Visit note: a car maker's paint shop. They run the line themselves and their own fitters do the repairs, so a standing line costs them more than a dear machine. They want a six-axis painting robot for car interiors, with an electrostatic bell atomizer on an angled head. This is a premium product. Plan for 300 a year.

It hangs off the side of a rail carriage that they already have. The carriage takes eight M20 bolts, in two columns 890 mm apart, at 45, 155, 265 and 375 mm above the robot's underside. It carries 850 kg at most.

The robot has to:
- reach 2.5 m from its first, upright axis to the wrist, and swing 115° either way;
- carry 15 kg at the wrist;
- turn its three main axes at 115°/s, and its wrist axes at 540, 540 and 700°/s, each through ±540°;
- point the tool up to 100° away from the forearm's line;
- put the last 850 mm of forearm, up to the wrist, through a 250 mm square gap, with no hose outside that stretch;
- take six paint and solvent lines, and charge the bell to 100 kV;
- let one fitter change the atomizer in five minutes.

The booth holds solvent vapour (zone 1) and wet overspray. The robot must be safe to switch on within ten minutes of the air coming on. On site there are 400 V three-phase, 24 V and dry air at 6 bar. ATEX and ISO 10218-1 apply.

We have our own machining, gear cutting, sheet metal, welding, painting and assembly. Outside we can call on foundries, forges, extruders, plastics moulders, laminators, platers, and suppliers of drives, bearings, pneumatics and paint equipment.

**Design reasoning**

**Reach, and what it weighs on the shoulder**

The upper arm is 1,250 mm long. The wrist centre lies 1,378 mm ahead of the elbow axis and 275 mm above it, so 1,405 mm away. The shoulder sits 180 mm ahead of axis 1 and leans 80° forward. That gives 180 + 1,250 × sin 80° + 1,405 = 2,816 mm.

This is also the worst load case. I allow 115 kg of arm at 0.7 m from the shoulder, 85 kg of elbow and forearm at 1.5 m, and 31 kg of wrist and payload at 2.7 m. 9.81 × (115 × 0.7 + 85 × 1.5 + 31 × 2.7) is about 2,860 N m. The masses are estimates until parts are weighed.

**A balancer instead of a bigger shoulder drive**

Axis 2 has a 24 N m motor, a 34:28 toothed belt and a 129:1 cycloidal reducer. At 85 % efficiency that is 3,196 N m, and gravity alone would use nearly all of it. A larger reducer would add mass to the turret. Two gas springs pull on a crank pin in the arm's foot instead. At 80° they push with about 20.5 kN on an 85 mm lever, which is about 1,740 N m. About 1,100 N m is left to hold, and the rest accelerates the arm.

If the belt breaks, a second brake on the reducer's input holds 32 × 129 = 4,130 N m. Ten M16 screws of class 10.9 on a 70 mm radius hold the foot by friction: 10 × 100 kN × 0.12 × 0.07 m = 8,400 N m, less than a tenth above the drive's peak of 7,670. As the friction is assumed, that isn't proof: the share that the 16 mm dowel beside them takes has to be worked out before release.

**Elbow drive in the elbow**

A pushrod from the turret would take some 30 kg off the arm. But the elbow moves 80° either way from square, and there a pushrod's lever falls to cos 80°, 17 % of its length. So the motor stands inside the arm and drives a right-angle 153:1 reducer in its head. It gives 1,100 N m. A level forearm needs 9.81 × (85 × 0.27 + 31 × 1.47), about 670 N m.

**Wrist motors behind, hoses through the middle**

Motors at the wrist would put three 4 kg units in wet paint, 1.3 m from the elbow, and add about 150 N m there. I put them on a bulkhead at the elbow, with the pump's motor as the fourth. Their middles lie about 50 mm behind the elbow axis, so they hardly load it. Glass-epoxy tubes, 38 × 30 mm, run forward to the wrist. Each weighs 0.8 kg; a steel tube of that size would weigh 3.2 kg.

A plain pitch joint would fold the hoses through 100° in one place. Two oblique joints of 50° give the same 100°, yet neither crossing ever bends the hoses by more than 50°. Three nested hollow gears carry the motion, through hardened bevel rings at the crossings, and leave a 65 mm bore, 60 mm inside its liners. The hoses run in a 38 mm sleeve inside it.

The drives give 152, 88 and 50 N m on axes 4, 5 and 6. With 15 kg at the atomizer's knee, 250 mm out, axis 4 needs 44 N m and axis 5 needs 28. The same mass at the bell, 148 mm off axis 6, needs 22.

**Turning round a hole**

Cables and hoses should rise through axis 1, so that the swing only twists them. A slewing ring carries the turret, and a pinion rolls round a hollow bull gear. This leaves a guide with a 146 mm bore; a reducer on the axis itself would need a hole that size. The drive gives 15 × 30 × 96/18 × 0.85 = 2,040 N m.

At full reach and 115°/s the turning parts, about 620 kg m², hold ½ × 620 × 2.01² = 1,250 J. The motor's rotor, turning 160 times faster, adds about 100 J. A damper for 1,400 J would stop them only with the drive already cut, and with a thin margin. A motor still pushing at its peak adds 2.4 × 2,040 × 0.035 / 0.289, about 590 J, over the damper's 35 mm of travel at 289 mm from the axis. That makes 1,940 J, on estimated masses, 540 J too much for it. So the damper at each end takes 2,200 J in that travel, over a tenth more than the sum. It pushes back with 2,200 / 0.035, about 63 kN on average. Three M12 screws of class 10.9 hold each stop block, and in shear they yield at 3 × 84 mm² × 0.58 × 900 N/mm², about 130 kN.

On the carriage, 750 kg at 0.5 m and 3,300 N m from the arm pull each top bolt with about 5.5 kN, little for an M20.

**What 300 a year does to the housings**

The base is flat and round plate, so it is welded: a 20 mm top and flange and a 6 mm shell, with the ring's seats milled afterwards. The housings of turret, arm and elbow are hollow and ribless, with bosses inside. They are sand-cast in A356 with 1° of draft, since dies this large wouldn't pay. Flat pieces are cut from sheet or plate. Wrist gears are turned and cut from 16MnCr5, then case-hardened; the bevel pairs are lapped together.

The forearm could be laminated by hand, which is stiffer but slow. I mould it in PBT with 30 % glass and a 4.5 mm wall. The mould is dear at this volume. Glue lines of 1.5 mm at both ends take up the moulding's scatter, and the pinions can slide 0.7 mm either way as the shell warms.

**A dry room behind a wet one**

Base, turret, arm and elbow form one purged room of about 450 l. It ends at a seal round the paint hoses in the turret's deck and at the forearm's bulkhead. Screwed plates close the service openings of base and turret; the turret's window alone, 236 × 189 mm, would let the overpressure out. Two inlets feed 400 and 150 l/min, so five minutes give 2,750 / 450, six changes of air. A flow contact and a pressure switch release the power. Each motor has its own air line.

Six paint hoses run outside the arm in a 68 mm conduit and enter the forearm more than a metre behind the wrist. Colour changer and pump sit in the forearm, close to the bell. Steel conduits carry the cables past shoulder and elbow. The conduits across the shoulder are cut for the far ends of its travel, so they bow in between.

The 100 kV plug has nested tubes. From the parting face to the contact the path is 30 + 70 + 152 mm, over 250 mm. The atomizer's body is acetal, and the screws and dowel at that joint are plastic too.

**Bought parts**

Motors, reducers, gearheads, bearings, gas springs, valves, pump, colour changer, turbine and cascade are bought, which also suits a customer who keeps his own spares.

**Assembly and repair**

The base comes first, then the turret as a unit. The axis 1 mesh is set from inside the base by turning an eccentric ring. Arm, elbow and drive shafts follow. The forearm slides over the shafts, and a key reaches the wrist's front couplings through three plugged holes. The wrist is shimmed on the bench.

To change the atomizer, one union nut comes off and every line unplugs together. A dowel clocks the new one before the nut catches.

**Against the brief**

- Reach: met, 2.82 m. Swing: met, ±115°.
- Payload: met on static torque for every axis; acceleration is to be tested.
- Speed: to be tested. Axes 1 to 3 need about 3,000 rpm. The wrist motors need up to 5,700 rpm when the axes add up.
- Wrist travel: met for each axis alone. The controller limits the sum of the three, for the hoses' sake. That limit has still to be set, and the buyer has still to be asked whether his paths allow it, so this stays open.
- Tool angle: met, 100°.
- Gap: met, at most 200 × 233 mm over the last 850 mm of the shell, with all hoses inside. The hatch's hood, still to be drawn, must stay within the gap too.
- Mass: met on estimated masses, 750 + 15 kg of payload against 850 kg; to be weighed. Carriage pattern: met, eight 22 mm holes in columns 890 mm apart, at 45, 155, 265 and 375 mm.
- Six lines: met. 100 kV: to be tested.
- Atomizer change and ten-minute start: to be tested; the purge itself takes five minutes.
- Supplies: met, with 400 V motors, 24 V brakes and valves, and air at 6 bar.
- Wet overspray: the seals are to be tested once the hoods are on. Repair by their own fitters: not shown; the times to swap a motor, the pump and the wrist must be taken.
- ATEX and ISO 10218-1: not met until the purged room has its last two hoods, over valves and elbow; then to be tested. The moulded forearm can also hold a static charge in zone 1; it needs an earthed, dissipative coat, which has still to be specified.
- Price: not costed; the forearm's mould is the main risk.

Two more weak spots remain. The hatch cuts away the forearm's upper edge, so its stiffness needs a test. The hoods over the arm's valves, the elbow and the forearm's hatch are still to be drawn; only their openings and, for valves and elbow, the threads exist. Their shapes have to be worked out round the hoses and cables, and clear of the arms as they fold. The purge won't hold without the first two, so they must be in place before release.

design.py (build123d, millimetres) builds the pieces and their assembly, and ends with product, the parts list, where each made piece names the folder of its shop programs. Its other words: bodies: what moves as one, the first standing still; joins: how the copies of a body hold; joints: a tree, each at 0 in the pose drawn; loops: pins that close a linkage; couples: gears, screws, belts and cables; cables: drawn only; order: each copy with the way it comes from, and how far; show: about six seconds of the product at work; stands: false if it is held, hung or bolted down; mounted: what a wall, door or bench holds; yearly: how many are made in a year; spec: the ratings, loads, sizes and flows of such a product; drives: what moves each axis; tools: tool points with their payload. Part 1 of 8:

FILE: design.py
"""Six-axis painting robot on an overhung base: slim forearm, 100 degree hollow wrist, angled bell atomizer."""

import math
from collections import namedtuple
from functools import cache

from build123d import *


def sin(degrees):
    return math.sin(math.radians(degrees))


def cos(degrees):
    return math.cos(math.radians(degrees))


def tan(degrees):
    return math.tan(math.radians(degrees))


# ---------------------------------------------------------------- axes and pose
A2_Y, A2_Z = -180, 890
ARM_LENGTH = 1250
A4_Z = 275  # above axis 3
A5_Y = -1378  # where axis 5 crosses axis 4
WRIST_BEND, WRIST_STEP = 50, 73  # tilt of axis 5, and its length between axes 4 and 6
NOSE_AT, NOSE_BEND = 250, 60  # knee of the atomizer
A1_POSE, A2_POSE, A3_POSE = -77, 24, 8
A1_RANGE, A2_RANGE, A3_RANGE, WRIST_RANGE = (-115, 115), (-63, 80), (-80, 80), (-540, 540)
DRAFT, STOCK = 1, 3  # of castings
MARK_D, MARK_DEPTH = 3, 1  # the marks that line up across a joint at its zero
EDGE_BREAK, SCREW_HOLE = 0.3, 23  # chamfer of the cut edges that a hand meets, and the size under which a round opening is a screw's hole
DOWEL_FLOAT = 1  # either way, of a dowel in its slot beside a spigot

# ---------------------------------------------------------------- base
DRUM_R, BASE_H, BASE_WALL = 410, 420, 6
BASE_BACK = -480
BASE_TOP_T, BASE_FLOOR_T, FLANGE_T, PLUG_T, COVER_T = 20, 5, 20, 5, 3
BASE_FLOOR_Z = 3  # leaves room for the plugs under it
BRACKET_T, PANEL_T = 4, 5  # sheet that holds M4 and M5 threads
FLANGE_HALF, CARRIAGE_BOLTS, CARRIAGE_BOLT_Z, ACCESS_D = 475, 445, (45, 155, 265, 375), 22  # M20 into the carriage
BASE_INNER_R = DRUM_R - BASE_WALL - 0.2
BASE_WINDOW, BASE_WINDOW_Z = 16.7, (75, 408)  # half angle, heights
SEAT_T, SEAT_ANGLE, SEAT_Z = 10, 19, (58, 399.8)
SEAT_OPENING, SEAT_OPENING_Z, SEAT_STUDS = 14.3, (95, 382), 15.5
SIDE_X, SIDE_Z, SIDE_LAP = (-420, -130), (80, 350), 22  # service openings in the flanks
PLUG_Y, PLUG_Z = (-250, 250), (100, 320)  # opening in the carriage flange
SOCKET_Y, SOCKET_Z, SOCKET_W, SOCKET_H = (-170, -60), 210, 44, 120
SOCKET_FIXING = (32, 130)  # bulkhead housing of size 24 B, four M4
COUPLER_Y, COUPLER_D = 120, 100
GUIDE_D, GUIDE_BORE, GUIDE_DEPTH = 158, 146, 110
NOZZLE_AT, NOZZLE_H, NOZZLE_ORIFICE = (-420, 350), 30, 2.5  # the purge air enters on the floor, and blows along the wall

# ---------------------------------------------------------------- axis 1
SEAT_DEPTH = 3  # of the seats for ring and bull gear, enough to clean up the welded top
SEAT_Z1 = BASE_H - SEAT_DEPTH
RING_R, RING_RACE_R, RING_BORE_R, RING_H = 400, 362, 315, 40
RING_OUTER_BOLTS, RING_INNER_BOLTS, RING_COUNT = 382, 338, 20
RING_INNER_Z = 423
BULL_MODULE, BULL_TEETH, PINION_TEETH, BULL_T, BULL_BORE, BULL_BOLTS = 4, 96, 18, 40, 260, 155
PINION_R = BULL_MODULE * (BULL_TEETH + PINION_TEETH) / 2
PINION_ANGLE, PINION_Z, PINION_SHAFT = 146, SEAT_Z1 + 2, 35
PINION_X, PINION_Y = PINION_R * cos(PINION_ANGLE), PINION_R * sin(PINION_ANGLE)
A1_RATIO, A1_MOTOR_Z, A1_NECK, A1_SPIGOT, A1_BOLTS, A1_FLANGE = 30, 620, 85, 80, 70, (160, 28)
ECCENTRIC_D, ECCENTRIC_H, ECCENTRIC_THROW, ECCENTRIC_LEDGE, ECCENTRIC_PLAY = 100, 16, 0.4, 2, 0.03  # round the gearbox's spigot
SETTING_ANGLE, SETTING_WAY, KEY_HOLE_D = 162, ((204, 314), (-60, 60), 12), 14  # the mesh is set from inside the base, through its top
GREASE_R, GREASE_ANGLE, GREASE_REACH, NIPPLE_AT = 205, 100, 74, (35, 130)  # a nozzle at the bull gear's teeth, and its nipple on the air panel
STOP_R, STOP_W, STOP_H, STOP_HALF, STOP_PITCH, STOP_PAST = 289, 36, 50, 16, 9, 1  # curved blocks; the last three are angles
DAMPER_D, DAMPER_LENGTH, DAMPER_STUD = 36, 60, (12, 14)

# ---------------------------------------------------------------- turret
TURRET_Z, PLATE_T, PLATE_R, DECK_Z = 482, 20, 365, 765
PLATE_Z = TURRET_Z + PLATE_T
FLANGE_Z, FLANGE_R, PLATE_BORE = PLATE_Z + 20, 318, 150
CAST_WALL, DECK_T = 12, 14
SOLE_Z, SOLE_R = PLATE_Z - 2, PLATE_R + 3  # the castings' underside as cast, and how far it is milled
CHEEK_X, CHEEK_STEP_X, CHEEK_TOP_X, CHEEK_R = -92, -180, -290, 202
CHEEK_CORNER, CHEEK_CORNER_R, CHEEK_TAIL_Y, CHEEK_FACE_T = (-253, -371), 15, 320, 24
ARCH_Y, ARCH_Z = (45, 210), 705  # way of the axis 1 motor through the cheek
HATCH_W, HATCH_Z = 120, (580, 900)  # belt hatch
SEAM = 4  # between the two raw castings, and round the axis 2 reducer; sealant fills it
SHELL_X = CHEEK_X + SEAM
WINDOW_ANGLE, WINDOW_DEPTH, WINDOW_W, WINDOW_TOP = -44, 381, 290, 730
WINDOW_OPEN_W, WINDOW_OPEN_Z = 236, (523, 712)
PORT_Y, PORT_Z = (-110, 60), (523, 675)
BUFFER_X, BUFFER_Y, BUFFER_Z, BUFFER_H = (-70, 14), (-386, -332), 785, 22
POST_X, POST_T, POST_ALONG, POST_Y, POST_FOOT = -126, 20, 262, (38, 252), 18  # the rear buffer's post
NOTCH_X, NOTCH_SEAL_Z = -68, (DECK_Z - 21, DECK_Z - 3)  # room for the axis 2 reducer in the deck, and the sealant in it
DECK_CONDUITS, DECK_CONDUIT_TURN = ((130, -185), (203, -182)), 13
BRACKET_AT, BRACKET_TURN, BRACKET_W, BRACKET_H, BRACKET_SLOPE, BRACKET_RUN = (300, -148), 13, 136, 82, 42, 145
BRACKET_SEAT, BRACKET_FOOT = 82, 28  # the conduit's place along the slope
BRACKET_WAIST, EAR_X, EAR_Z, EAR_R = 44, (-35, 48), 305, 28  # the upright ear that the conduit leans on
HOSE_PLATE = [(-68, -28, 4), (68, -28, 4), (122, 90, 30), (112, 250, 12), (-68, 250, 12)]
ENTRY_Y, ENTRY_D, ENTRY_H, ENTRY_R, ENTRY_LAP = 120, 100, 30, 26, 5  # the seal that the paint hoses leave the purged room by
PANEL_X, PANEL_Y, PANEL_H, PANEL_FOOT = (182, 280), -118, 225, 40

# ---------------------------------------------------------------- axis 2 and balancer
A2_SEAT_X, A2_FLANGE_D, A2_FLANGE_T, A2_BODY_D, A2_BACK_X = CHEEK_X - 2, 350, 20, 290, -182
A2_SEAT_D = A2_FLANGE_D + 4
A2_OUT_X, A2_OUT_D, A2_SPIGOT, A2_RATIO = -70, 250, 80, 129
BELT_PITCH, BELT_TEETH, BELT_W, BELT_CENTRES, BELT_X = 8, 105, 50, 295.9, -243
MOTOR_PULLEY, INPUT_PULLEY, PULLEY_BORE = 28, 34, 28
INPUT_D, INPUT_KEY, BRAKE_D, BRAKE_T, BRAKE_BOLTS = 50, (14, 3.8), 160, 32, 70  # the brake behind the belt
A2_MOTOR_Y = -190
A2_MOTOR_Z = A2_Z - math.sqrt(BELT_CENTRES**2 - (A2_MOTOR_Y - A2_Y) ** 2)
POCKET_X, POCKET_W, POCKET_H, POCKET_FLOOR, POCKET_BORE = -197, 204, 158, 15, 100
SLIDE_T, SLIDE_W, SLIDE_H, SLIDE_TRAVEL = 15, 196, 146, 8
TENSIONER_X, TENSIONER_D, TENSIONER_H, TENSIONER_THROW = 86, 20, 23, 3
CRANK, CRANK_X, CRANK_BOSS, BALANCER_X = (89, 14), 25, 36, 40.5
CRANK_D, CRANK_SHANK, CRANK_HEAD, CRANK_FILLET, CRANK_SHRINK = 30, 40, (46, 5), 0.8, 0.05  # the pin goes right through the foot
EYE_D, EYE_T, EYE_W, EYE_REACH, EYE_THREAD = 64, 28, 22, 75, 35  # the rod end; EYE_W is its ball's width
TRUNNION, TRUNNION_D, TRUNNION_LENGTH, TRUNNION_SUNK, TRUNNION_BUSH = (345, 785), 20, 25, 15, (23, 16.5, 30, 1.5)
BALANCER_W, BALANCER_H, BALANCER_CORNER, BALANCER_LENGTH = 186, 94, 30, 348
BLOCK_T, END_T, HOOD_T, ROD_D, TIE_D, TIE_Z = 40, 25, 1.5, 24, 16, 35
SPRING_X, SPRING_D, SPRING_ROD, SPRING_FREE, SPRING_STROKE, SPRING_SEAT = 40, 50, 28, 288, 125, 5  # gas springs
ROD_LENGTH, ROD_THREAD, ROD_BUSH = 348, 28, 27  # from the piston's back to the eye's face
TROUGH_HALF, TROUGH_Y, TROUGH_Z, LUG_T, LUG_R = 97, (-30, 200), (752, 720), 21.5, 30

# ---------------------------------------------------------------- vertical arm, z along it from axis 2
ARM_X, ARM_Y, ARM_Z, ARM_CORNER = 172, 106, (245, 1090), 14
FOOT_X, FOOT_KNEE, FOOT_EAVE, DISH_R, DISH_X = 20, 95, 205, 90, -36
FOOT_RELIEF = [(185, A2_OUT_X), (185, A2_OUT_X - STOCK), (222, -89), (230, -175)]  # radius and x, round the cheek
FOOT_CONDUIT, FOOT_FLANGE, FOOT_WAY = (125, 25, 205), 32, ((-45, 150), (-52, 52), 20)
NICHE_BACK, NICHE_HALF, NICHE_ROOF = 40, 43, 17  # round the conduit's gland, up inside the foot
FOOT_STUD_X, FOOT_STUD_Z = (-120, 0, 120), 218
FRAME_T, FRAME_OPEN_X, FRAME_OPEN_Z = 6, 146, (288, 1066)
TUBE_WALL, TUBE_LIP, TUBE_FLANGE, HEAD_WAY = 10, 14, 22, ((-125, 125), (-88, 88), 8)
TUBE_ROW_Y, FRONT_ROW = 77, (-144, -48, 48, 144)  # the screws into the foot
REAR_ROW = (-66, -22, 22, 66)
TUBE_LAND_X, TUBE_LAND_W, TUBE_LAND_DEPTH, TUBE_LAND_CUTTER = 75, 20, 2, 90  # milled for their heads, through the open face
TUBE_LAND_WINDOW = (30, 14, 5.5)  # through the lip behind the frame, for the two outer heads
LUG_X, LUG_DEPTH, LUG_Z = 98, 12, ((293, 317), (1030, 1054))  # seats of the valve carrier
REAR_X, REAR_Z, REAR_LAP = 95, (690, 1020), 20
OUTLET_AT, OUTLET_D, INLET_AT = (-50, -60), 40, (-85, 1040)  # of the purge air, on rear cover and carrier
CARRIER_Y, CARRIER_T, CARRIER_X, CARRIER_Z = -61, 5, 142, (294, 1058)
LATTICE_X, LATTICE_Z, LATTICE_BAR = 120, (435, 625), 24
CARRIER_WINDOWS = [((-45, 120), (335, 405)), ((22, 120), (935, 1022)), ((-98, -60), (935, 1022)), ((-160, -104), (880, 928))]
MANIFOLD_X, MANIFOLD_Y, MANIFOLD_Z = (-50, 70), -146, (692, 868)
VALVE_W, VALVE_H, VALVE_T, VALVE_X = 78, 54, 58, (-8, 72)
SOLENOID_Z, PUSH_IN_Z = (724, 838), (768, 794)
GALLERY_Z, GALLERY_IN, CAVITY, NOSE_D, NOSE_END, VALVE_PORT = 52, 18.5, 24, 8, 34, 22  # the manifold's drillings
BOX_Y, BOX_Z, BOX_OUT, BOX_T, BOX_TAB = (-43, 91), (670, 872), 106, BRACKET_T, 24
BOX_CONDUIT = (58, 24)
WEDGE_AT, LOW_HOOD_AT, HIGH_HOOD_AT = (-20, 280), (-62, 985), (0, 175)  # y and z of their mouths
HOOD_OUT, HOOD_W, HOOD_H, WEDGE_H, HOOD_WAY = 64, 88, 125, 185, 72
SEALANT = 0.05  # under the hoods
HOOD_TIP, WEDGE_TIP = 28, 10  # half widths
HEAD_X, HEAD_R, SHOULDER_Z, PAD_T, PAD_X, PAD_Y = 139, 103, 1112, 10, (141, 170), 100
A3_SEAT_X, A3_FLANGE_D, A3_FLANGE_T, A3_BODY_D, A3_OUT_D, A3_SPIGOT = -112, 194, 22, 160, 140, 60
A3_RATIO, A3_MOTOR_DROP, A3_WALL, A3_BOLTS = 153, 60, 24, 88
JOURNAL_BEARING, JOURNAL_X, JOURNAL_COLLAR, PILOT = (70, 100, 13), 115, 78, 3  # crossed rollers between one-piece rings, series CRBH 7013
JOURNAL_FLOAT = 1  # the bearing slides in the head, so the reducer alone places the fork

# ---------------------------------------------------------------- elbow and forearm, -y forward from axis 3
FORK_X, FORK_T, FORK_R, FORK_Y = 141, 25, 112, (-114, 122)
STOP_ANGLE, DOG_Z = 2, (50, 84)  # past its range an arm meets its buffer; the forks' noses for the yellow pads
ELBOW_Z, ELBOW_Y, ELBOW_X, ELBOW_INNER_X, ELBOW_CREST_Y = (100, 436), (-125, 172), 171, 157, -35
ELBOW_FLOOR, ELBOW_FRONT, MOTOR_WAY, ELBOW_RELIEF = 16, 18, 104, (60, 10)
TOP_Z, TOP_Y, TOP_LIP, TOP_LEG_Y, TOP_LEG_Z = 466, (-102, 124), 36, -22, 352
STUD_X, STUD_Y, KEEPER, KEEPER_X, KEEPER_Y = 140, (10, 68), (28, 20, 4), 34, 104  # for the elbow's hood
LAND_X, LAND_Y, LAND_Z = 154, (-96, -26), 366  # milled pads that the top plate lies between
CLAMP_Y, CLAMP_Z, CLAMP_OUT, CLAMP_H, CLAMP_FOOT, CLAMP_CONDUIT = -38, 270, 104, 104, 80, 58
SKIN_WALL, BULKHEAD_T = 4.5, 20
ROOT_T, ROOT_OPENING = 20, ((-120, 120), (160, 440), 25)  # the flange that is bonded into the shell
SKIN_Y = (125, 1206)  # forward of axis 3; the knots below are (forward, size)
SKIN_TOP = [(125, 492), (192, 491), (312, 396), (1128, 386), (1180, A4_Z + 89.4), (1206, A4_Z + 89)]
SKIN_BOTTOM = [(125, 100), (212, 101.3), (385, 175), (1206, A4_Z - 89)]
SKIN_HALF = [(125, 168), (192, 167), (322, 100), (1206, 89)]
SKIN_TOP_CORNER = [(125, 36), (320, 39), (1128, 40), (1180, 89.1), (1206, 88.8)]
SKIN_LOW_CORNER = [(125, 42), (385, 50), (1128, 52), (1180, 89.1), (1206, 88.8)]
SKIN_BLEND = 22
FORE_HATCH_X, FORE_HATCH_Y, FORE_HATCH_Z, FORE_HATCH_CORNER = 14, (-990, -722), 276, 28
DRAIN_Y, DRAIN_D = -700, 12
SHELL_PIN, ROOT_PIN_Z, NOSE_PIN_Z = (8, 20, 5.5), (195, 440), -186  # potted in the shell's glued ends
GLUE_LINE, SKIN_GAP = 1.5, 3  # take up the moulding's scatter across and along; a jig sets root flange and wrist base
KEY_WAY_D = 10  # plugged holes that a key reaches the front couplings by
SLOT_Y, SLOT_Z = (-334, -152), (238, 324)
SADDLE_X, SADDLE_Y, SADDLE_Z = 120, (-326, -258), (244, 318)
SHELF_X, SHELF_Z, SHELF_END = (-28, 76), (254, 266), -1085
ANGLE_X, ANGLE_H, ANGLE_RUN = 22, 36, 60  # holds the shelf to the bulkhead
GUIDE_T, GUIDE_PLAY, GUIDE_WAY = 12, 1, ((-24, 24), (270, 350), 12)  # carries the shelf's end and leads the shafts
RIB_X, RIB_Y, RIB_H = (10, 22), (-1020, -SKIN_Y[0] - BULKHEAD_T), 45  # under the shelf, between the shafts
PUMP_AT, PUMP_Y, PUMP_FOOT = (50, 44), -865, 90  # the pump's shaft, beside and above axis 4
CHANGER_X, CHANGER_Y, CHANGER_H = (-22, 28), (-850, -620), 58
REGULATOR_AT, REGULATOR_D, REGULATOR_LENGTH = (-3, 305), 36, 40  # on the changer's outlet
BANK_X, BANK_Y, PILOT_WAY = 66, -30, ((-54, 54), (360, 378), 6)  # valve banks, and the way of their air hoses
LANE_Z, SEAL_SQUEEZE = 369, 1  # of the rubber that closes that way
LANES = {"100 kV": (-47, 8), "fibre": (-39, 3), "drive": (-31, 8), "brake": (-22, 6), "shaping": (-13, 8), "bearing": (-4, 6), "regulator": (3, 4), "earth": (9, 4)}  # x, diameter
PILOT_LANES = [(17 + 6 * (k // 3), LANE_Z + 5.5 * (1 - k % 3)) for k in range(15)]
DRIVER_BOARD, DRIVER_AT, ELBOW_BLOCK_AT = (130, 70), (0, 82), (0, 112)
SPEED_BOARD, SPEED_AT = (56, 64), (-22, 985)
BOARD_T, BOARD_EDGE, STANDOFF_H = 1.6, 4.5, 10

# ---------------------------------------------------------------- wrist, z along axes 4 and 5 from their crossing, along axis 6 from its crossing with axis 5
WRIST_BORE_R, COLLAR_R, HOUSING_R, NECK_R = 32.5, 89, 80, 58
NOSE_SEAT_R, GEAR_ROOM_R, BEND_ROOM_R, KNUCKLE_ROOM_R, A4_PILOT_R = COLLAR_R - SKIN_WALL - GLUE_LINE, 79.6, 65, 44.5, 64
A5_LAND, A6_LAND, SEAL_CORD, SEAL_GROOVE, SNAP_GROOVE = 64.5, 44.5, 2, 2.65, 1.3
LIP_GROOVE, LAND_GAP = (3.6, 2.05), 0.2  # width and depth for the PTFE lip seals, and the gap that they bridge
SLEEVE_D, SLEEVE_SEAL, SLEEVE_Z = 38, (-197, -189), (-210, 36)  # the sleeve round the hoses, its seal along axis 4, and its ends on axes 4 and 6
SEAM_GROOVE = (0.9, 0.4)  # width and depth, round the ring nuts and the atomizer
SHIM, BORE_GROOVE, LINER = 0.2, 1.5, (60, 15.5, 12)  # liners keep the hoses off the bevel teeth: bore, distance from the apex, length
BEAD_Z, BEAD_H, BEAD_CREST, BEAD_RAMP, BEAD_GROOVE = 9.5, 0.4, 0.5, 30, (2, 0.5)  # a liner's bead snaps into a groove of that width and depth in its gear
BASE_SEAM, COLLAR_Z, WEB_BACK = -172, (-145, -52), -200
KNEE = 40  # half length of the first housing's bend
A4_BEARING, A4_BEARING_Z = (150, 166, 8), -72
A5_BEARING, A5_BEARING_Z = (120, 136, 8), 39
SLIM_BEARING, A6_BEARING_Z, IDLER_BEARING_Z, INNER_BEARING_Z = (80, 96, 8), 58, 41, -46
RACE = 3.4  # width of a shoulder that bears on one ring only
TUBE_BEARING, TUBE_BEARING_Z = (100, 116, 8), -68
TAIL_BEARING, TAIL_BEARING_Z, TUBE_BUSH, TUBE_JOURNAL_Z = (70, 86, 8), -169, (80, 85, 30), (-129, -106)  # by the tubes' spur gears
SPUR_MODULE, BACKLASH, FINE_BACKLASH = 1.25, 0.05, 0.03  # taken off each tooth of axis 1, and of the wrist
Stage = namedtuple("Stage", "gear pinion angle z")  # teeth, the pinion's place round axis 4, the gear's faces
STAGES = {4: Stage(90, 17, 139, (-124, -96)), 5: Stage(76, 24, -45, (-140, -126)), 6: Stage(60, 32, -135, (-156, -142))}
BEVEL_MODULE, BEVEL_ANGLE, BEVEL_PLAY, BEVEL_CONE = 2, 25, 0.04, WRIST_BEND / 2  # lapped in pairs after hardening, and shimmed to this play
OUTER_TEETH, INNER_TEETH, OUTER_RIM_R, INNER_RIM_R = 62, 38, 54.8, 34
COLLAR_THREAD, A5_THREAD, A6_THREAD = (170, 1.5, -98, -85), (148, 1.5, 38, 44.5), (106, 1.5, 56.5, 63.5)
UNION_THREAD, SHROUD_THREAD = (104, 2, 75, 86), (100, 2, 76, 87)
BEARING_THREAD, BEARING_NUT_D, BEARING_NUT_SLOT = (80, 1, 50, 56), 86, (6, 2.5)  # the nut behind the tool flange's bearing, and the width and depth of its slots
TOOL_Z = 88  # face of the tool flange
JOURNAL_D, STUB_LENGTH, STUB_Z, STUB_NECK, STUB_LEAD = 15, 30, -206, 10, 8
SPLINE, SPLINE_PLAY, SPLINE_Z = (0.6, 22), 0.04, (STUB_Z - STUB_LENGTH, STUB_Z - STUB_NECK)  # module and teeth; play until it is clamped
NEEDLE_BEARING, THRUST_WASHER = (15, 21, 16), (15, 24, 1)
PRESS, LIGHT_PRESS, THIN_PRESS, SLIP = 0.03, 0.02, 0.01, 0.01  # of a bush or cup, an inner ring, a thin inner ring; play of an outer ring
NEEDLE_SEAT, JOURNAL_SEAT = NEEDLE_BEARING[1] - PRESS, JOURNAL_BEARING[1]  # the latter is H7, a sliding fit
TUBE_SEAT, SLIM_SEAT = TUBE_BEARING[1] + SLIP, SLIM_BEARING[1] + SLIP
WRIST_SHAFT, PUMP_SHAFT, SOCKET_DEPTH, COUPLING_D, COUPLING_HUB = (38, 30), (25, 15), 35, 32, 33
SHAFT_SPARE, PINION_FLOAT = 1.5, 0.7  # a coupling finds its place before it is clamped; the pinions slide either way as the shell warms
SLIT, SLIT_Z, SLIT_SAW, PINCH_AT = 1.5, 21, (40, 25.5, 15), (11.5, 4, 13)  # the couplings' clamp: its saw's diameter, x and z, and its screw
PINCH_TURNS = {4: 5, 5: 0, 6: 10, 8: 15}  # teeth that a front coupling is turned by, so that its screw faces its key way
PUMP_STUB_Z = -6
HEAD_RATIO, HEAD_LENGTH, HEAD_D, HEAD_SPIGOT, HEAD_STUB = 10, 85, 80, 60, 22
HEAD_SEAT, SHAFT_WAY = 10.5, 40  # in the bulkhead

# ---------------------------------------------------------------- atomizer
UNION_Z, ELBOW_START, SLEEVE_END, NOSE_KNEE = (74, 118), 118.5, 175, 40
NOSE_R, SLEEVE_R, BAND_END, CONE_Z, TIP_R = 60, 56, 73, (113, 160), 37
DUCT_D, TURBINE_R, TURBINE_Z, BELL_R, BELL_Z = 50, 30, (55, 138), 14, (140, 171)
SPINDLE_R, TAPER = 8, 10  # the bell's seat
PLATE_SPAN, PORT_R, NIPPLE_D, SPIGOT_D, SPIGOT_LENGTH, BARB_LENGTH = (83, 98), 23.5, 8, 7, 8, 12  # where the lines part
PORTS = {"paint": 6, "solvent": 6, "needle": 4, "drive": 8, "rinse": 4, "shaping": 8, "fibre": 3, "brake": 6, "bearing": 6, "drain": 4, "dump": 6, "exhaust": 0}  # round the plate, with their hoses
HOSE_KINDS = {8: ("Air", 6, 1), 6: ("Hose", 4, 0.75), 4: ("Pilot", 2.5, 0.5)}  # by a hose's size: its fittings, its bore, the pitch of its nut
EXHAUST_D, CUP_R, CUP_Z, CUP_COLLAR = 10, 30.3, (28, 62), (34, 2)  # the exhaust and any weep go through the port cup into the sleeve
# The 100 kV contact lies far out in the atomizer, on a stem; nested tubes fold the way from it to the parting face to 260 mm.
HV_D, HV_CUP, HV_TUBE, HV_STEM = 27, 22, 17, 11
HV_COLLAR = (30, 2)  # of plug and socket, sunk in the parting faces, so each holds the other in
HV_BACK, HV_ROOT, HV_MOUTH, HV_TIP, HV_END = 50, 58, 128, 210, 220
DOWEL_AT, DOWEL_LEAD = (0, 41), 18  # it clocks the atomizer 6 before the union nut catches
TURBINE_PORT_R, TURBINE_PORTS = 23.5, {"drive": 270, "brake": 180, "bearing": 0, "fibre": 135, "100 kV": 45, "exhaust": 225, "second exhaust": 315}  # angles
BLOCK_D, BLOCK_LENGTH, BLOCK_STUD, ELBOW_POCKETS = 34, 28, 20, ((62, 40), (70, 45))  # the paint valves behind the turbine, and the room for the lines
TURBINE_NOSE, INSERT_D, INSERT_Z = (19, 6), 11, (160, 163)  # radius and length; the disc that spreads the paint
CARTRIDGE_AT, CARTRIDGE_D, CARTRIDGE_H = (0, 38), 12, 14  # where the shaping air's hose ends
UNION_LIP, UNION_BORE_R, BELL_THREAD, SHROUD_CORD = 108, 48, (10, 1, 150, 157), 2.4

# ---------------------------------------------------------------- bought units
Motor = namedtuple("Motor", "frame length spigot circle bolt shaft reach key")
A1_MOTOR = Motor(130, 275, 110, 145, 8, 24, 50, (8, 3.3))
A2_MOTOR = Motor(142, 325, 130, 165, 10, PULLEY_BORE, 80, (8, 3.3))
A3_MOTOR = Motor(100, 285, 95, 115, 8, 19, 36, (6, 2.8))
WRIST_MOTOR = Motor(80, 175, 70, 90, 5, 16, 30, (5, 2.3))
MOTOR_FLANGE = 12
Fitting = namedtuple("Fitting", "conduit bore flange pitch neck cuff length")
WHITE_FITTING = Fitting(68, 56, 82, 66, 68, 80, 72)
STEEL_FITTING = Fitting(48, 42, 62, 50, 52, 58, 80)
FITTING_T, FITTING_NECK, CUFF_FLEX = 5, 22, 45  # a rubber cuff bends with its conduit beyond the last

# ---------------------------------------------------------------- frames
WORLD = Location()
BASE = Rot(0, 0, -90 - A1_POSE)  # +x away from the carriage
PINION = Pos(PINION_X, PINION_Y, 0)
A1_MOTOR_AT = PINION * Location(Plane((A1_NECK, 0, A1_MOTOR_Z), x_dir=(0, 1, 0), z_dir=(-1, 0, 0)))
A2_AXIS = Location(Plane((0, A2_Y, A2_Z), x_dir=(0, 1, 0), z_dir=(1, 0, 0)))  # z along +x
A2_MOTOR_AT = Location(Plane((POCKET_X + SLIDE_T, A2_MOTOR_Y, A2_MOTOR_Z), x_dir=(0, 1, 0), z_dir=(-1, 0, 0)))
WINDOW = Location(Plane((WINDOW_DEPTH * cos(WINDOW_ANGLE), WINDOW_DEPTH * sin(WINDOW_ANGLE), 0), x_dir=(-sin(WINDOW_ANGLE), cos(WINDOW_ANGLE), 0), z_dir=(cos(WINDOW_ANGLE), sin(WINDOW_ANGLE), 0)))
BRACKET = Pos(*BRACKET_AT, DECK_Z) * Rot(0, 0, BRACKET_TURN)
SLOPE = BRACKET * Pos(0, 0, COVER_T + BRACKET_H) * Rot(BRACKET_SLOPE, 0, 0)
ARM = Pos(0, A2_Y, A2_Z) * Rot(A2_POSE, 0, 0)
A3_AXIS = ARM * Location(Plane((0, 0, ARM_LENGTH), x_dir=(0, 1, 0), z_dir=(1, 0, 0)))
A3_MOTOR_AT = ARM * Pos(0, 0, ARM_LENGTH - A3_MOTOR_DROP) * Rot(0, 0, 180)
ARM_LEFT = ARM * Pos(ARM_X, -ARM_Y, 0) * Rot(0, 0, DRAFT) * Pos(0, ARM_Y, 0)  # on the drafted side, x outward
ARM_RIGHT = ARM * Pos(-ARM_X, -ARM_Y, 0) * Rot(0, 0, -DRAFT) * Pos(0, ARM_Y, 0)
FORE = ARM * Pos(0, 0, ARM_LENGTH) * Rot(A3_POSE, 0, 0)
ELBOW_LEFT = FORE * Pos(ELBOW_X, 0, ELBOW_Z[0]) * Rot(0, -DRAFT, 0) * Pos(0, 0, -ELBOW_Z[0])
ELBOW_RIGHT = FORE * Pos(-ELBOW_X, 0, ELBOW_Z[0]) * Rot(0, DRAFT, 0) * Pos(0, 0, -ELBOW_Z[0])
CLAMP = ELBOW_LEFT * Pos(0, CLAMP_Y, CLAMP_Z)
WEDGE = ARM_LEFT * Pos(SEALANT, *WEDGE_AT)  # hoods: x out of the wall, mouth towards -z
LOW_HOOD = ARM_RIGHT * Pos(-SEALANT, *LOW_HOOD_AT) * Rot(0, 180, 0)
HIGH_HOOD = ELBOW_RIGHT * Pos(-SEALANT, *HIGH_HOOD_AT) * Rot(0, 0, 180)
W4 = FORE * Pos(0, A5_Y, A4_Z) * Rot(90, 0, 0)
W5 = W4 * Rot(WRIST_BEND, 0, 0)
STEP = Pos(0, 0, WRIST_STEP) * Rot(-WRIST_BEND, 0, 0)  # axis 6 as seen from axis 5
W6 = W5 * STEP
NOSE = W6 * Pos(0, 0, NOSE_AT) * Rot(NOSE_BEND, 0, 0)
FLIP = Rot(0, 180, 0)
BULKHEAD_Z = A5_Y - ELBOW_Y[0]  # rear face of the bulkhead, along axis 4
SHAFT_SPOTS = {axis: (SPUR_MODULE * (s.gear + s.pinion) / 2 * cos(s.angle), SPUR_MODULE * (s.gear + s.pinion) / 2 * sin(s.angle)) for axis, s in STAGES.items()} | {8: PUMP_AT}
HEADS = {axis: W4 * Pos(*spot, BULKHEAD_Z) * Rot(0, 0, 180 * (spot[0] < 0)) for axis, spot in SHAFT_SPOTS.items()}
WRIST_MOTORS = {axis: at * Pos(0, 0, -HEAD_LENGTH) * Rot(0, 0, -90) for axis, at in HEADS.items()}
PINIONS = {axis: W4 * Pos(*SHAFT_SPOTS[axis]) * Rot(0, 0, s.angle + 180 + (180 + s.angle * s.gear) / s.pinion) for axis, s in STAGES.items()}
SHAFT_AXES = PINIONS | {8: W4 * Pos(*PUMP_AT)}
REAR_COUPLING_Z = BULKHEAD_Z + HEAD_STUB
FRONT_COUPLING_Z = {axis: STUB_Z - SHAFT_SPARE for axis in STAGES} | {8: A5_Y - PUMP_Y + PUMP_STUB_Z - SHAFT_SPARE}
REAR_COUPLINGS = [at * Pos(0, 0, REAR_COUPLING_Z) for at in SHAFT_AXES.values()]
FRONT_COUPLINGS = [at * Pos(0, 0, FRONT_COUPLING_Z[axis]) * Rot(180, 0, PINCH_TURNS[axis] * 360 / SPLINE[1]) for axis, at in SHAFT_AXES.items()]
A1_PINION_AT = PINION * Rot(0, 0, PINION_ANGLE + 180 + (180 + (PINION_ANGLE + 90 + A1_POSE) * BULL_TEETH) / PINION_TEETH)
CRANK_AT = (ARM * Pos(BALANCER_X, *CRANK)).position
TRUNNION_AT = Vector(BALANCER_X, *TRUNNION)
BALANCER = Location(Plane(TRUNNION_AT, x_dir=(1, 0, 0), z_dir=CRANK_AT - TRUNNION_AT))  # z towards the crank
BALANCER_SPAN = (CRANK_AT - TRUNNION_AT).length
ROD = BALANCER * Pos(0, 0, BALANCER_SPAN - EYE_REACH - ROD_LENGTH)  # z = 0 at the piston's back
FACET_TURN = math.degrees(math.atan2(CHEEK_CORNER[1], CHEEK_CORNER[0]) - math.acos((DRUM_R - CHEEK_CORNER_R) / math.hypot(*CHEEK_CORNER)))
FACET = Rot(0, 0, FACET_TURN) * Pos(DRUM_R, 105, TURRET_Z) * Rot(0, -DRAFT, 0) * Location(Plane((0, 0, -TURRET_Z), x_dir=(0, 1, 0), z_dir=(1, 0, 0)))  # the cheek's flat outer side
WHITE_FITTINGS = [SLOPE * Pos(0, BRACKET_SEAT, 0), ARM_LEFT * Pos(*BOX_CONDUIT, BOX_Z[0]) * FLIP, ARM_LEFT * Pos(*BOX_CONDUIT, BOX_Z[1]), CLAMP * Pos(CLAMP_CONDUIT, 0, 0) * Rot(-90, 0, 0)]
HOOD_MOUTH = Pos(HOOD_OUT / 2 + 1, 0, 0) * FLIP
STEEL_FITTINGS = [*(Pos(*spot, DECK_Z) * Rot(0, 0, DECK_CONDUIT_TURN) for spot in DECK_CONDUITS), ARM * Pos(*FOOT_CONDUIT) * Rot(0, 180 - 2 * DRAFT, 0), WEDGE * HOOD_MOUTH, LOW_HOOD * HOOD_MOUTH, HIGH_HOOD * HOOD_MOUTH]


# ================================================================ features
UP, DOWN, LEFT, RIGHT, AHEAD, BEHIND = (0, 0, 1), (0, 0, -1), (1, 0, 0), (-1, 0, 0), (0, -1, 0), (0, 1, 0)
ACROSS = Location(Plane.YZ)  # z along +x
CUT, KEEP = Mode.SUBTRACT, Mode.INTERSECT


def both(size):
    return (-size, size)


def wider(span, by):
    return (span[0] - by, span[1] + by)


def middle(span):
    return (span[0] + span[1]) / 2


def polar(radius, count, z=0, start=0):
    return [(radius * cos(start + k * 360 / count), radius * sin(start + k * 360 / count), z) for k in range(count)]


def slab(x, y, z):
    return Solid.make_box(x[1] - x[0], y[1] - y[0], z[1] - z[0], Plane((x[0], y[0], z[0])))


def rod(d, z0, z1, at=WORLD):
    return at * Solid.make_cylinder(d / 2, z1 - z0, Plane((0, 0, z0)))


def oblong(x, y, radius=0):
    face = Face(Wire.make_polygon([(x[0], y[0]), (x[1], y[0]), (x[1], y[1]), (x[0], y[1])]))
    return face.fillet_2d(radius, face.vertices()) if radius else face


def outline(points):
    """A face from corners (x, y), or (x, y, radius) where they are rounded."""
    face = Face(Wire.make_polygon([p[:2] for p in points]))
    for p in points:
        if len(p) > 2:
            face = face.fillet_2d(p[2], [min(face.vertices(), key=lambda v: math.hypot(v.X - p[0], v.Y - p[1]))])
    return face


def prism(face, span, plane=Plane.XY):
    """The face, drawn on the plane, between two heights over it."""
    return Solid.extrude(plane.offset(span[0]) * face, plane.z_dir * (span[1] - span[0]))


def along_x(face, span):
    return prism(face, span, Plane.YZ)


def along_y(face, span):
    return prism(face, (-span[1], -span[0]), Plane.XZ)


def tapered(x, y, z, radius=0, draft=DRAFT):
    """A block of x by y at z[0] that narrows towards z[1] by the draft."""
    less = abs(z[1] - z[0]) * tan(draft)
    return Solid.make_loft([Pos(0, 0, z[0]) * oblong(x, y, radius).outer_wire(), Pos(0, 0, z[1]) * oblong(wider(x, -less), wider(y, -less), radius).outer_wire()], ruled=True)


def tangent(point, centre, radius, side):
    """Where a line from the point touches the circle."""
    away = Vector(point) - Vector(centre)
    angle = math.degrees(math.atan2(away.Y, away.X) + side * math.acos(radius / away.length))
    return (centre[0] + radius * cos(angle), centre[1] + radius * sin(angle))


def round_headed(points, centre, radius):
    """A face through the points, anticlockwise, closed by tangents to a circle."""
    start, end = tangent(points[-1], centre, radius, 1), tangent(points[0], centre, radius, -1)
    arc = Edge.make_tangent_arc(start, Vector(start) - Vector(points[-1]), end)
    return Face(Wire([*Wire.make_polygon([end, *points, start], close=False).edges(), arc]))


def hull(a, a_radius, b, b_radius):
    """Two circles and the tangents between them."""
    away = Vector(b) - Vector(a)
    heading, spread = math.degrees(math.atan2(away.Y, away.X)), math.degrees(math.acos((a_radius - b_radius) / away.length))
    near, far = ([Vector(c) + Vector(cos(heading + t), sin(heading + t)) * r for t in (-spread, mid, spread)] for c, r, mid in ((a, a_radius, 180), (b, b_radius, 0)))
    return Face(Wire([Edge.make_line(near[0], far[0]), Edge.make_three_point_arc(*far), Edge.make_line(far[2], near[2]), Edge.make_three_point_arc(*near[::-1])]))


def disc(d, x=0, y=0):
    return Face(Wire.make_circle(d / 2, Plane((x, y, 0))))


def drafted(face, z0, z1, at=WORLD, draft=DRAFT):
    """The face at z0, narrowing by the draft towards z1."""
    face = Pos(0, 0, z0) * face
    return at * Solid.extrude_taper(face if face.normal_at().Z * (z1 - z0) > 0 else -face, (0, 0, z1 - z0), draft)


def broken(profile, size=0.5):
    """A lathe profile (r, z) with its outside corners chamfered; a third number gives a corner its own chamfer."""
    area = sum(a[0] * b[1] - b[0] * a[1] for a, b in zip(profile, profile[1:] + profile[:1]))
    points = []
    for before, here, after in zip(profile[-1:] + profile[:-1], profile, profile[1:] + profile[:1]):
        back, on = Vector(before[:2]) - Vector(here[:2]), Vector(after[:2]) - Vector(here[:2])
        square = abs(back.normalized().dot(on.normalized())) < 0.05 and on.cross(back).Z * area > 0
        cut = here[2] if len(here) > 2 else size * (square and here[0] > 0 and min(back.length, on.length) >= 1.9)
        points += [tuple(Vector(here[:2]) + way.normalized() * cut)[:2] for way in (back, on)] if cut else [here[:2]]
    return points


def section(profile, size=0.5):
    """The half section of a turned piece, on the XZ plane."""
    return Plane.XZ * Face(Wire.make_polygon(broken(profile, size)))


def turned(profile, size=0):
    return Solid.revolve(section(profile, size), 360, Axis.Z)


def ring(inner, outer, z0, z1):
    return [(inner, z0), (outer, z0), (outer, z1), (inner, z1)]


def bend(radius, half, angle):
    """A round bend from z = -half on the Z axis, turning towards -y."""
    return Solid.revolve(Face(Wire.make_circle(radius, Plane((0, 0, -half)))), angle, Axis((0, -half / tan(angle / 2), -half), LEFT))


def folded(points, t, radius):
    """Section of a bent sheet: one side runs through the points, the metal lies on its left."""
    ways = [(Vector(b) - Vector(a)).normalized() for a, b in zip(points, points[1:])]
    lefts = [Vector(-w.Y, w.X) for w in ways]
    near, far = [], []
    for k, point in enumerate(points):
        a, b = lefts[max(k - 1, 0)], lefts[min(k, len(lefts) - 1)]
        other = tuple(Vector(point) + (a + b) * (t / (1 + a.dot(b))))[:2]
        radii = [] if k in (0, len(ways)) else [radius + t, radius][:: 1 if a.cross(b).Z > 0 else -1]
        near.append((*point, *radii[:1]))
        far.append((*other, *radii[1:]))
    return outline(near + far[::-1])


def cut_edges(sheet, t):
    """The edges along the outline and the openings of a sheet of thickness t; those of screw holes are left out."""
    normals = {}
    for face in sheet.faces():
        for edge in face.edges():
            normals.setdefault(edge, []).append(face.normal_at(edge @ 0.5))
    square = [edge for edge, (one, *other) in normals.items() if other and abs(one.dot(other[0])) < 0.5]
    return [edge for edge in square if abs(edge.length - t) > 0.01 and not (edge.is_closed and edge.length < SCREW_HOLE * math.pi)]


def sector(half, z):
    return prism(outline([(0, 0), (500, -500 * tan(half)), (500, 500 * tan(half))]), z)


def keyway(shaft, key, z):
    return slab((0, shaft / 2 + key[1]), both(key[0] / 2), z)


def feather(shaft, key, z):
    """A parallel key in its shaft, on the +x side."""
    return along_x(oblong(both(key[0] / 2), z, key[0] / 2 - 0.01), (shaft / 2 + key[1] - 0.3 - min(key[0], 8), shaft / 2 + key[1] - 0.3))


def half_tooth(module, teeth, backlash, r):
    """Half the angle of a 20 degree involute tooth at a radius."""
    pitch = module * teeth / 2
    roll = math.acos(min(pitch * cos(20) / r, 1))
    return math.degrees((math.pi * module - 2 * backlash) / 4 / pitch + tan(20) - math.radians(20) - math.tan(roll) + roll)


def spur(module, teeth, backlash):
    """Involute teeth, 20 degrees, one centred on +x."""
    pitch = module * teeth / 2
    base, tip, root = pitch * cos(20), pitch + module, pitch - 1.25 * module

    def half(r):
        return half_tooth(module, teeth, backlash, r)

    def spot(r, angle):
        return Vector(r * cos(angle), r * sin(angle))

    low, edges = max(base, root), []
    heel = min(0.55 * module, 0.9 * (low - root))  # the hob rounds the root of a small gear
    foot = half(low) + math.degrees(0.6 * heel / root)
    radii = [low + (tip - low) * f for f in (0, 0.1, 0.3, 0.6, 1)]
    for k in range(teeth):
        a, b = k * 360 / teeth, (k + 1) * 360 / teeth
        edges += [Edge.make_spline([spot(r, a + side * half(r)) for r in radii]) for side in (-1, 1)]
        edges.append(Edge.make_three_point_arc(spot(tip, a - half(tip)), spot(tip, a), spot(tip, a + half(tip))))
        edges.append(Edge.make_three_point_arc(spot(root, a + foot), spot(root, (a + b) / 2), spot(root, b - foot)))
        if low > root:
            edges += [Edge.make_line(spot(root + heel, a + side * half(low)), spot(low, a + side * half(low))) for side in (-1, 1)]
            edges += [Edge.make_tangent_arc(spot(root + heel, a + side * half(low)), spot(-1, a + side * half(low)), spot(root, a + side * foot)) for side in (-1, 1)]
    return Face(Wire(edges))


def spline_outline(backlash, tip):
    """Corners round the drive shafts' involute spline; its tips stand out by tip beyond a pinion's."""
    module, teeth = SPLINE
    pitch = module * teeth / 2
    radii = [pitch - 1.1 * module, pitch * cos(20), pitch - 0.25 * module, pitch + 0.15 * module, pitch + 0.6 * module, pitch + module + tip]
    flanks = [(r, side * half_tooth(module, teeth, backlash, r)) for side in (-1, 1) for r in radii[::-side]]
    return [(r * cos(k * 360 / teeth + angle), r * sin(k * 360 / teeth + angle)) for k in range(teeth) for r, angle in flanks]


Bevel = namedtuple("Bevel", "teeth tip_r face foot root")  # the last three: how far tips, lowest contact and roots dip from the apex


def bevel_flank(teeth, dip, side):
    """The way from the apex along a flank of the gap that lies on -y: a spherical involute."""
    base = math.asin(cos(BEVEL_CONE) * cos(BEVEL_ANGLE))

    def roll(dip):
        return math.acos(sin(dip) / math.cos(base)) / math.sin(base) - math.acos(math.tan(base) * tan(dip))

    half = (math.pi + BEVEL_PLAY / BEVEL_MODULE) / 2 / teeth + roll(dip) - roll(BEVEL_CONE)
    return Vector(side * cos(dip) * math.sin(half), -cos(dip) * math.cos(half), -sin(dip))


def bevel(teeth):
    """Cones of a ring that meets its twin at the wrist's bend; under the lowest contact the root is a full round, 0.8 to 0.9 in radius."""
    addendum = math.degrees(math.atan(0.85 * BEVEL_MODULE * cos(BEVEL_CONE) / (BEVEL_MODULE * teeth / 2)))
    foot = BEVEL_CONE + addendum
    half, above = (bevel_flank(teeth, dip, 1).X for dip in (foot, foot - 0.01))
    lean = math.atan2(above - half, math.radians(0.01))
    root = foot + math.degrees(half * (1 - math.sin(lean)) / math.cos(lean))
    return Bevel(teeth, BEVEL_MODULE * teeth / 2 + 0.8, BEVEL_CONE - addendum, foot, root)


OUTER_BEVEL, INNER_BEVEL = bevel(OUTER_TEETH), bevel(INNER_TEETH)


def crown(gear, inner):
    """Tip cone of a bevel ring that lies below its apex, from the outside in; a small ring's teeth end short of its bore."""
    rim = max(inner, INNER_RIM_R)
    tips = [(gear.tip_r, -gear.tip_r * tan(gear.face)), (rim, -rim * tan(gear.face))]
    return tips + [(inner, tips[1][1] - (rim - inner) / tan(BEVEL_CONE))] * (rim > inner)


def tooth_gaps(gear, inner, phase, at=WORLD):
    root = Vector(0, -cos(gear.root), -sin(gear.root))

    def gap_section(radius):
        reach, dips = radius / cos(gear.root), (gear.foot, BEVEL_CONE, gear.face - 0.3)
        left, right = ([way * (reach / way.dot(root)) for way in (bevel_flank(gear.teeth, dip, side) for dip in dips)] for side in (-1, 1))
        flanks = [Edge.make_three_point_arc(*right), Edge.make_line(right[2], left[2]), Edge.make_three_point_arc(*left[::-1])]
        return Wire([*flanks, Edge.make_three_point_arc(left[0], root * reach, right[0])])

    gap = Solid.make_loft([gap_section(inner - 3), gap_section(gear.tip_r + 1)], ruled=True)
    return [at * Rot(0, 0, (k + phase) * 360 / gear.teeth) * gap for k in range(gear.teeth)]


# ================================================================ holes, screws and dowels
PITCHES = {3: 0.5, 4: 0.7, 5: 0.8, 6: 1, 8: 1.25, 10: 1.5, 12: 1.75, 16: 2, 20: 2.5}
TAP_DRILLS = {3: 2.5, 4: 3.3, 5: 4.2, 6: 5, 8: 6.8, 10: 8.5, 12: 10.2, 16: 14, 20: 17.5}
CLEARANCES = {3: 3.4, 4: 4.5, 5: 5.5, 6: 6.6, 8: 9, 10: 11, 12: 13.5, 16: 17.5}
COUNTERBORES = {3: 6.5, 4: 8, 5: 10, 6: 11, 8: 15, 10: 18, 12: 20, 16: 26}
CAP_HEADS = {3: (5.5, 2.5), 4: (7, 3), 5: (8.5, 4), 6: (10, 5), 8: (13, 6), 10: (16, 8), 12: (18, 10), 16: (24, 14)}  # diameter, key
BUTTON_HEADS = {4: (7.6, 2.5), 5: (9.5, 3), 6: (10.5, 4)}
WASHERS = {6: (6.4, 12, 1.6), 12: (13, 24, 2.5), 16: (17, 30, 3)}  # ISO 7089
CRANK_WASHER = (13, 37, 3)  # ISO 7093

Hole = namedtuple("Hole", "at along d depth kind tap thread", defaults=(0, 0))  # kind: through, blind, flat or reamed


def hole(at, along, d, depth, kind="through", tap=0, thread=0):
    return Hole(Vector(at), Vector(along).normalized(), d, depth, kind, tap, thread)


def tapped(at, along, size, thread, through=False):
    return hole(at, along, TAP_DRILLS[size], thread if through else thread + 2 * PITCHES[size], "through" if through else "blind", size, thread)


def mark(at, along):
    return hole(at, along, MARK_D, MARK_DEPTH, "blind")


def drill(holes, lead=1.5):
    """Cuts the holes from the piece being built."""
    tools = []
    for h in holes:
        r, end = h.d / 2, h.depth + lead * (h.kind == "through")
        rim = [(h.tap / 2, -lead), (h.tap / 2, end if h.kind == "through" else h.thread), (r, h.thread)] if h.tap else [(r, -lead)]
        rim = rim[:2] if h.tap and h.kind == "through" else [*rim, (r, end)]
        tools.append(Location(Plane(h.at, z_dir=h.along)) * turned([(0, -lead), *rim, (0, end + r * tan(31) * (h.kind in ("blind", "reamed")))]))
    for kind in (True, False):
        if some := [t for t, h in zip(tools, holes) if (h.kind == "flat") == kind]:
            add(some, mode=CUT)


def seen(frame, point, way, own):
    """A point and a direction of one frame, in the coordinates of another."""
    move = own.inverse() * frame
    at = (move * Pos(*point)).position
    return at, ((move * Pos(Vector(point) + Vector(way))).position - at).normalized()


class Screws:
    """Screws of one size. points: where the heads or their washers bear; way: out of the work; grip: from there to the thread; sunk: depth of the counterbore; grade: their class, or their plastic."""

    def __init__(self, frames, way, points, size, length, grip, sunk=0, head="ISO4762", seat=None, washer=False, grade=""):
        self.grade = grade
        self.size, self.length, self.grip, self.sunk, self.head, self.seat = size, length, grip, sunk, head, seat or COUNTERBORES[size]
        frames = frames if isinstance(frames, list) else [frames]
        self.each, self.washer = len(points), WASHERS[size][2] if washer else 0
        self.seats = [seen(frame, point, way, WORLD) for frame in frames for point in points]

    def local(self, own, sets):
        return [seen(WORLD, at, way, own) for k, (at, way) in enumerate(self.seats) if sets is None or k // self.each in sets]

    def clear(self, own=WORLD, sets=None, depth=None):
        seats = self.local(own, sets)
        bores = [hole(at + way * self.sunk, -way, self.seat, self.sunk, "flat") for at, way in seats if self.sunk]
        return [hole(at + way * self.sunk, -way, CLEARANCES[self.size], (depth or self.grip) + self.sunk) for at, way in seats] + bores

    def passing(self, own, start, depth, sets=None, d=None):
        return [hole(at - way * start, -way, d or CLEARANCES[self.size], depth) for at, way in self.local(own, sets)]

    def tapped(self, own=WORLD, sets=None, through=None, deep=None):
        thread = through or deep or math.ceil(self.length - self.washer - self.grip + 2 * PITCHES[self.size])
        return [tapped(at - way * self.grip, -way, self.size, thread, bool(through)) for at, way in self.local(own, sets)]

    def copies(self):
        return [Location(Plane(at + way * self.washer, z_dir=way)) * make_screw(self.head, self.size, self.length) for at, way in self.seats]

    def washers(self):
        return [Location(Plane(at, z_dir=way)) * make_sleeve(*WASHERS[self.size]) for at, way in self.seats]


class Dowels:
    """Dowel pins across a joint face; way points into the piece that slides on."""

    def __init__(self, frames, way, points, d, length, proud):
        self.d, self.length, self.proud = d, length, proud
        self.seats = [seen(frame, point, way, WORLD) for frame in (frames if isinstance(frames, list) else [frames]) for point in points]

    def pressed(self, own=WORLD):
        return [hole(*seen(WORLD, at, -way, own), self.d - 0.02, self.length - self.proud + 2, "reamed") for at, way in self.seats]

    def slipped(self, own=WORLD):
        return [hole(*seen(WORLD, at, way, own), self.d + 0.03, self.proud + 2, "reamed") for at, way in self.seats]

    def passing(self, own, depth, play=0.03):
        """Holes right through a piece of that depth, from its far side."""
        return [hole(*seen(WORLD, at + way * depth, -way, own), round(self.d + play, 2), depth) for at, way in self.seats]

    def copies(self):
        return [Location(Plane(at - way * (self.length - self.proud), z_dir=way)) * make_dowel(self.d, self.length) for at, way in self.seats]


class ClockingDowel(Dowels):
    """Clocks a piece that a spigot on the frame's z axis centres. It stands in the reducer, and the piece has a slot for it along the radius."""

    def __init__(self, frame, way, radius, angle, z, d, length, proud):
        super().__init__(frame, way, polar(radius, 1, z, angle), d, length, proud)
        self.outward = seen(frame, (0, 0, 0), (cos(angle), sin(angle), 0), WORLD)[1]
        self.slot_width, self.slot_depth = d + 0.03, proud + 1

    def bonded(self, own):
        """Its hole in an output, whose bearings must not take the force of a press."""
        return [h._replace(d=self.d + 0.03) for h in self.pressed(own)]

    def slot_mouth(self, own):
        at, way = self.seats[0]
        ends = [(x, 0) for x in both(DOWEL_FLOAT)]
        return own.inverse() * Location(Plane(at, self.outward, way)) * hull(ends[0], self.slot_width / 2, ends[1], self.slot_width / 2)

    def slot(self, own):
        return Solid.extrude(self.slot_mouth(own), seen(WORLD, *self.seats[0], own)[1] * self.slot_depth)


def hexagon(flats, z):
    return prism(outline([p[:2] for p in polar(flats / 2 / cos(30), 6)]), z)


@cache
def make_screw(head, size, length):
    d, key = (CAP_HEADS if head == "ISO4762" else BUTTON_HEADS)[size]
    high, tip = size if head == "ISO4762" else 0.55 * size, min(0.12 * size, 0.6)
    top = [(d / 2, 0.9 * high), (d / 2 - 0.09 * high, high)] if head == "ISO4762" else [(d / 2, 0.15 * high), (0.45 * d, 0.4 * high), (0.62 * key, high)]
    with BuildPart() as screw:
        revolve(section([(0, -length), (size / 2 - tip, -length), (size / 2, tip - length), (size / 2, 0), (d / 2, 0), *top, (0, high)], 0), Axis.Z)
        add(hexagon(key, (0.45 * high, high + 1)), mode=CUT)
    return screw.part


@cache
def make_dowel(d, length):
    with BuildPart() as dowel:
        revolve(section(ring(0, d / 2, 0, length), d / 10), Axis.Z)
    return dowel.part


# ================================================================ the screwed joints
BUTTON = "ISO7380"


def corners(x, y, z=0):
    return [(a, b, z) for a in x for b in y]


def on_y(y, xs, zs):
    return [(x, y, z) for x in xs for z in zs]


def on_x(x, ys, zs):
    return [(x, y, z) for y in ys for z in zs]


def earth_holes(own, k, through=None):
    return EARTH_SCREWS.tapped(own, [k], through) + CLIP_SCREWS.tapped(own, [k], through)


def motor_screws(frames, motor, length):
    return Screws(frames, DOWN, polar(motor.circle / 2, 4, -MOTOR_FLANGE, 45), motor.bolt, length, MOTOR_FLANGE)


def board_holes(size):
    return corners(both(size[0] / 2 - BOARD_EDGE), both(size[1] / 2 - BOARD_EDGE))


SIDE_COVERS = [BASE * Location(Plane((middle(SIDE_X), side * DRUM_R, middle(SIDE_Z)), x_dir=(-side, 0, 0), z_dir=(0, side, 0))) for side in (-1, 1)]
SIDE_HALF = ((SIDE_X[1] - SIDE_X[0]) / 2, (SIDE_Z[1] - SIDE_Z[0]) / 2)
PLUG_PLATE = BASE * Location(Plane((BASE_BACK - FLANGE_T, 0, SOCKET_Z), x_dir=AHEAD, z_dir=RIGHT))
PLUG_HALF = (PLUG_Y[1], (PLUG_Z[1] - PLUG_Z[0]) / 2)
SOCKETS = [PLUG_PLATE * Pos(-y, 0, PLUG_T) for y in SOCKET_Y]
COUPLER = PLUG_PLATE * Pos(-COUPLER_Y, 0, PLUG_T)
FLOOR_PLUGS = [Pos(at) for at in polar(RING_INNER_BOLTS, RING_COUNT, BASE_FLOOR_Z, 9)]  # under the turret's screws
DOG_ANGLE, DAMPER_ARC = 30, 2 * math.degrees(math.asin(DAMPER_LENGTH / 2 / STOP_R))
STOP_REACH = 2 * STOP_HALF + DAMPER_ARC + STOP_PAST
STOPS = [Pos(0, 0, BASE_H) * Rot(0, 0, DOG_ANGLE + end - A1_POSE + past) for end, past in zip(A1_RANGE, both(STOP_REACH))]
STOPS.append(Pos(0, 0, TURRET_Z) * Rot(0, 0, DOG_ANGLE) * Rot(180, 0, 0))
STOP_ENDS = [Rot(0, 0, side * STOP_HALF) * Pos(STOP_R, 0, (TURRET_Z - BASE_H) / 2) * Rot(0, 0, side * DAMPER_ARC / 2) * Rot(-90 * side, 0, 0) for side in (-1, 1)]
DAMPERS = [STOPS[2] * end for end in STOP_ENDS]
ECCENTRIC = PINION * Pos(0, 0, PLATE_Z - ECCENTRIC_H) * Rot(0, 0, PINION_ANGLE + 90)  # turning it moves the pinion into the bull gear, or out
ECCENTRIC_AT = (ECCENTRIC * Pos(ECCENTRIC_THROW, 0, 0)).position
SETTING = Rot(0, 0, SETTING_ANGLE)
GREASE_NOZZLE = Rot(0, 0, GREASE_ANGLE) * Pos(GREASE_R, 0, PLATE_Z)
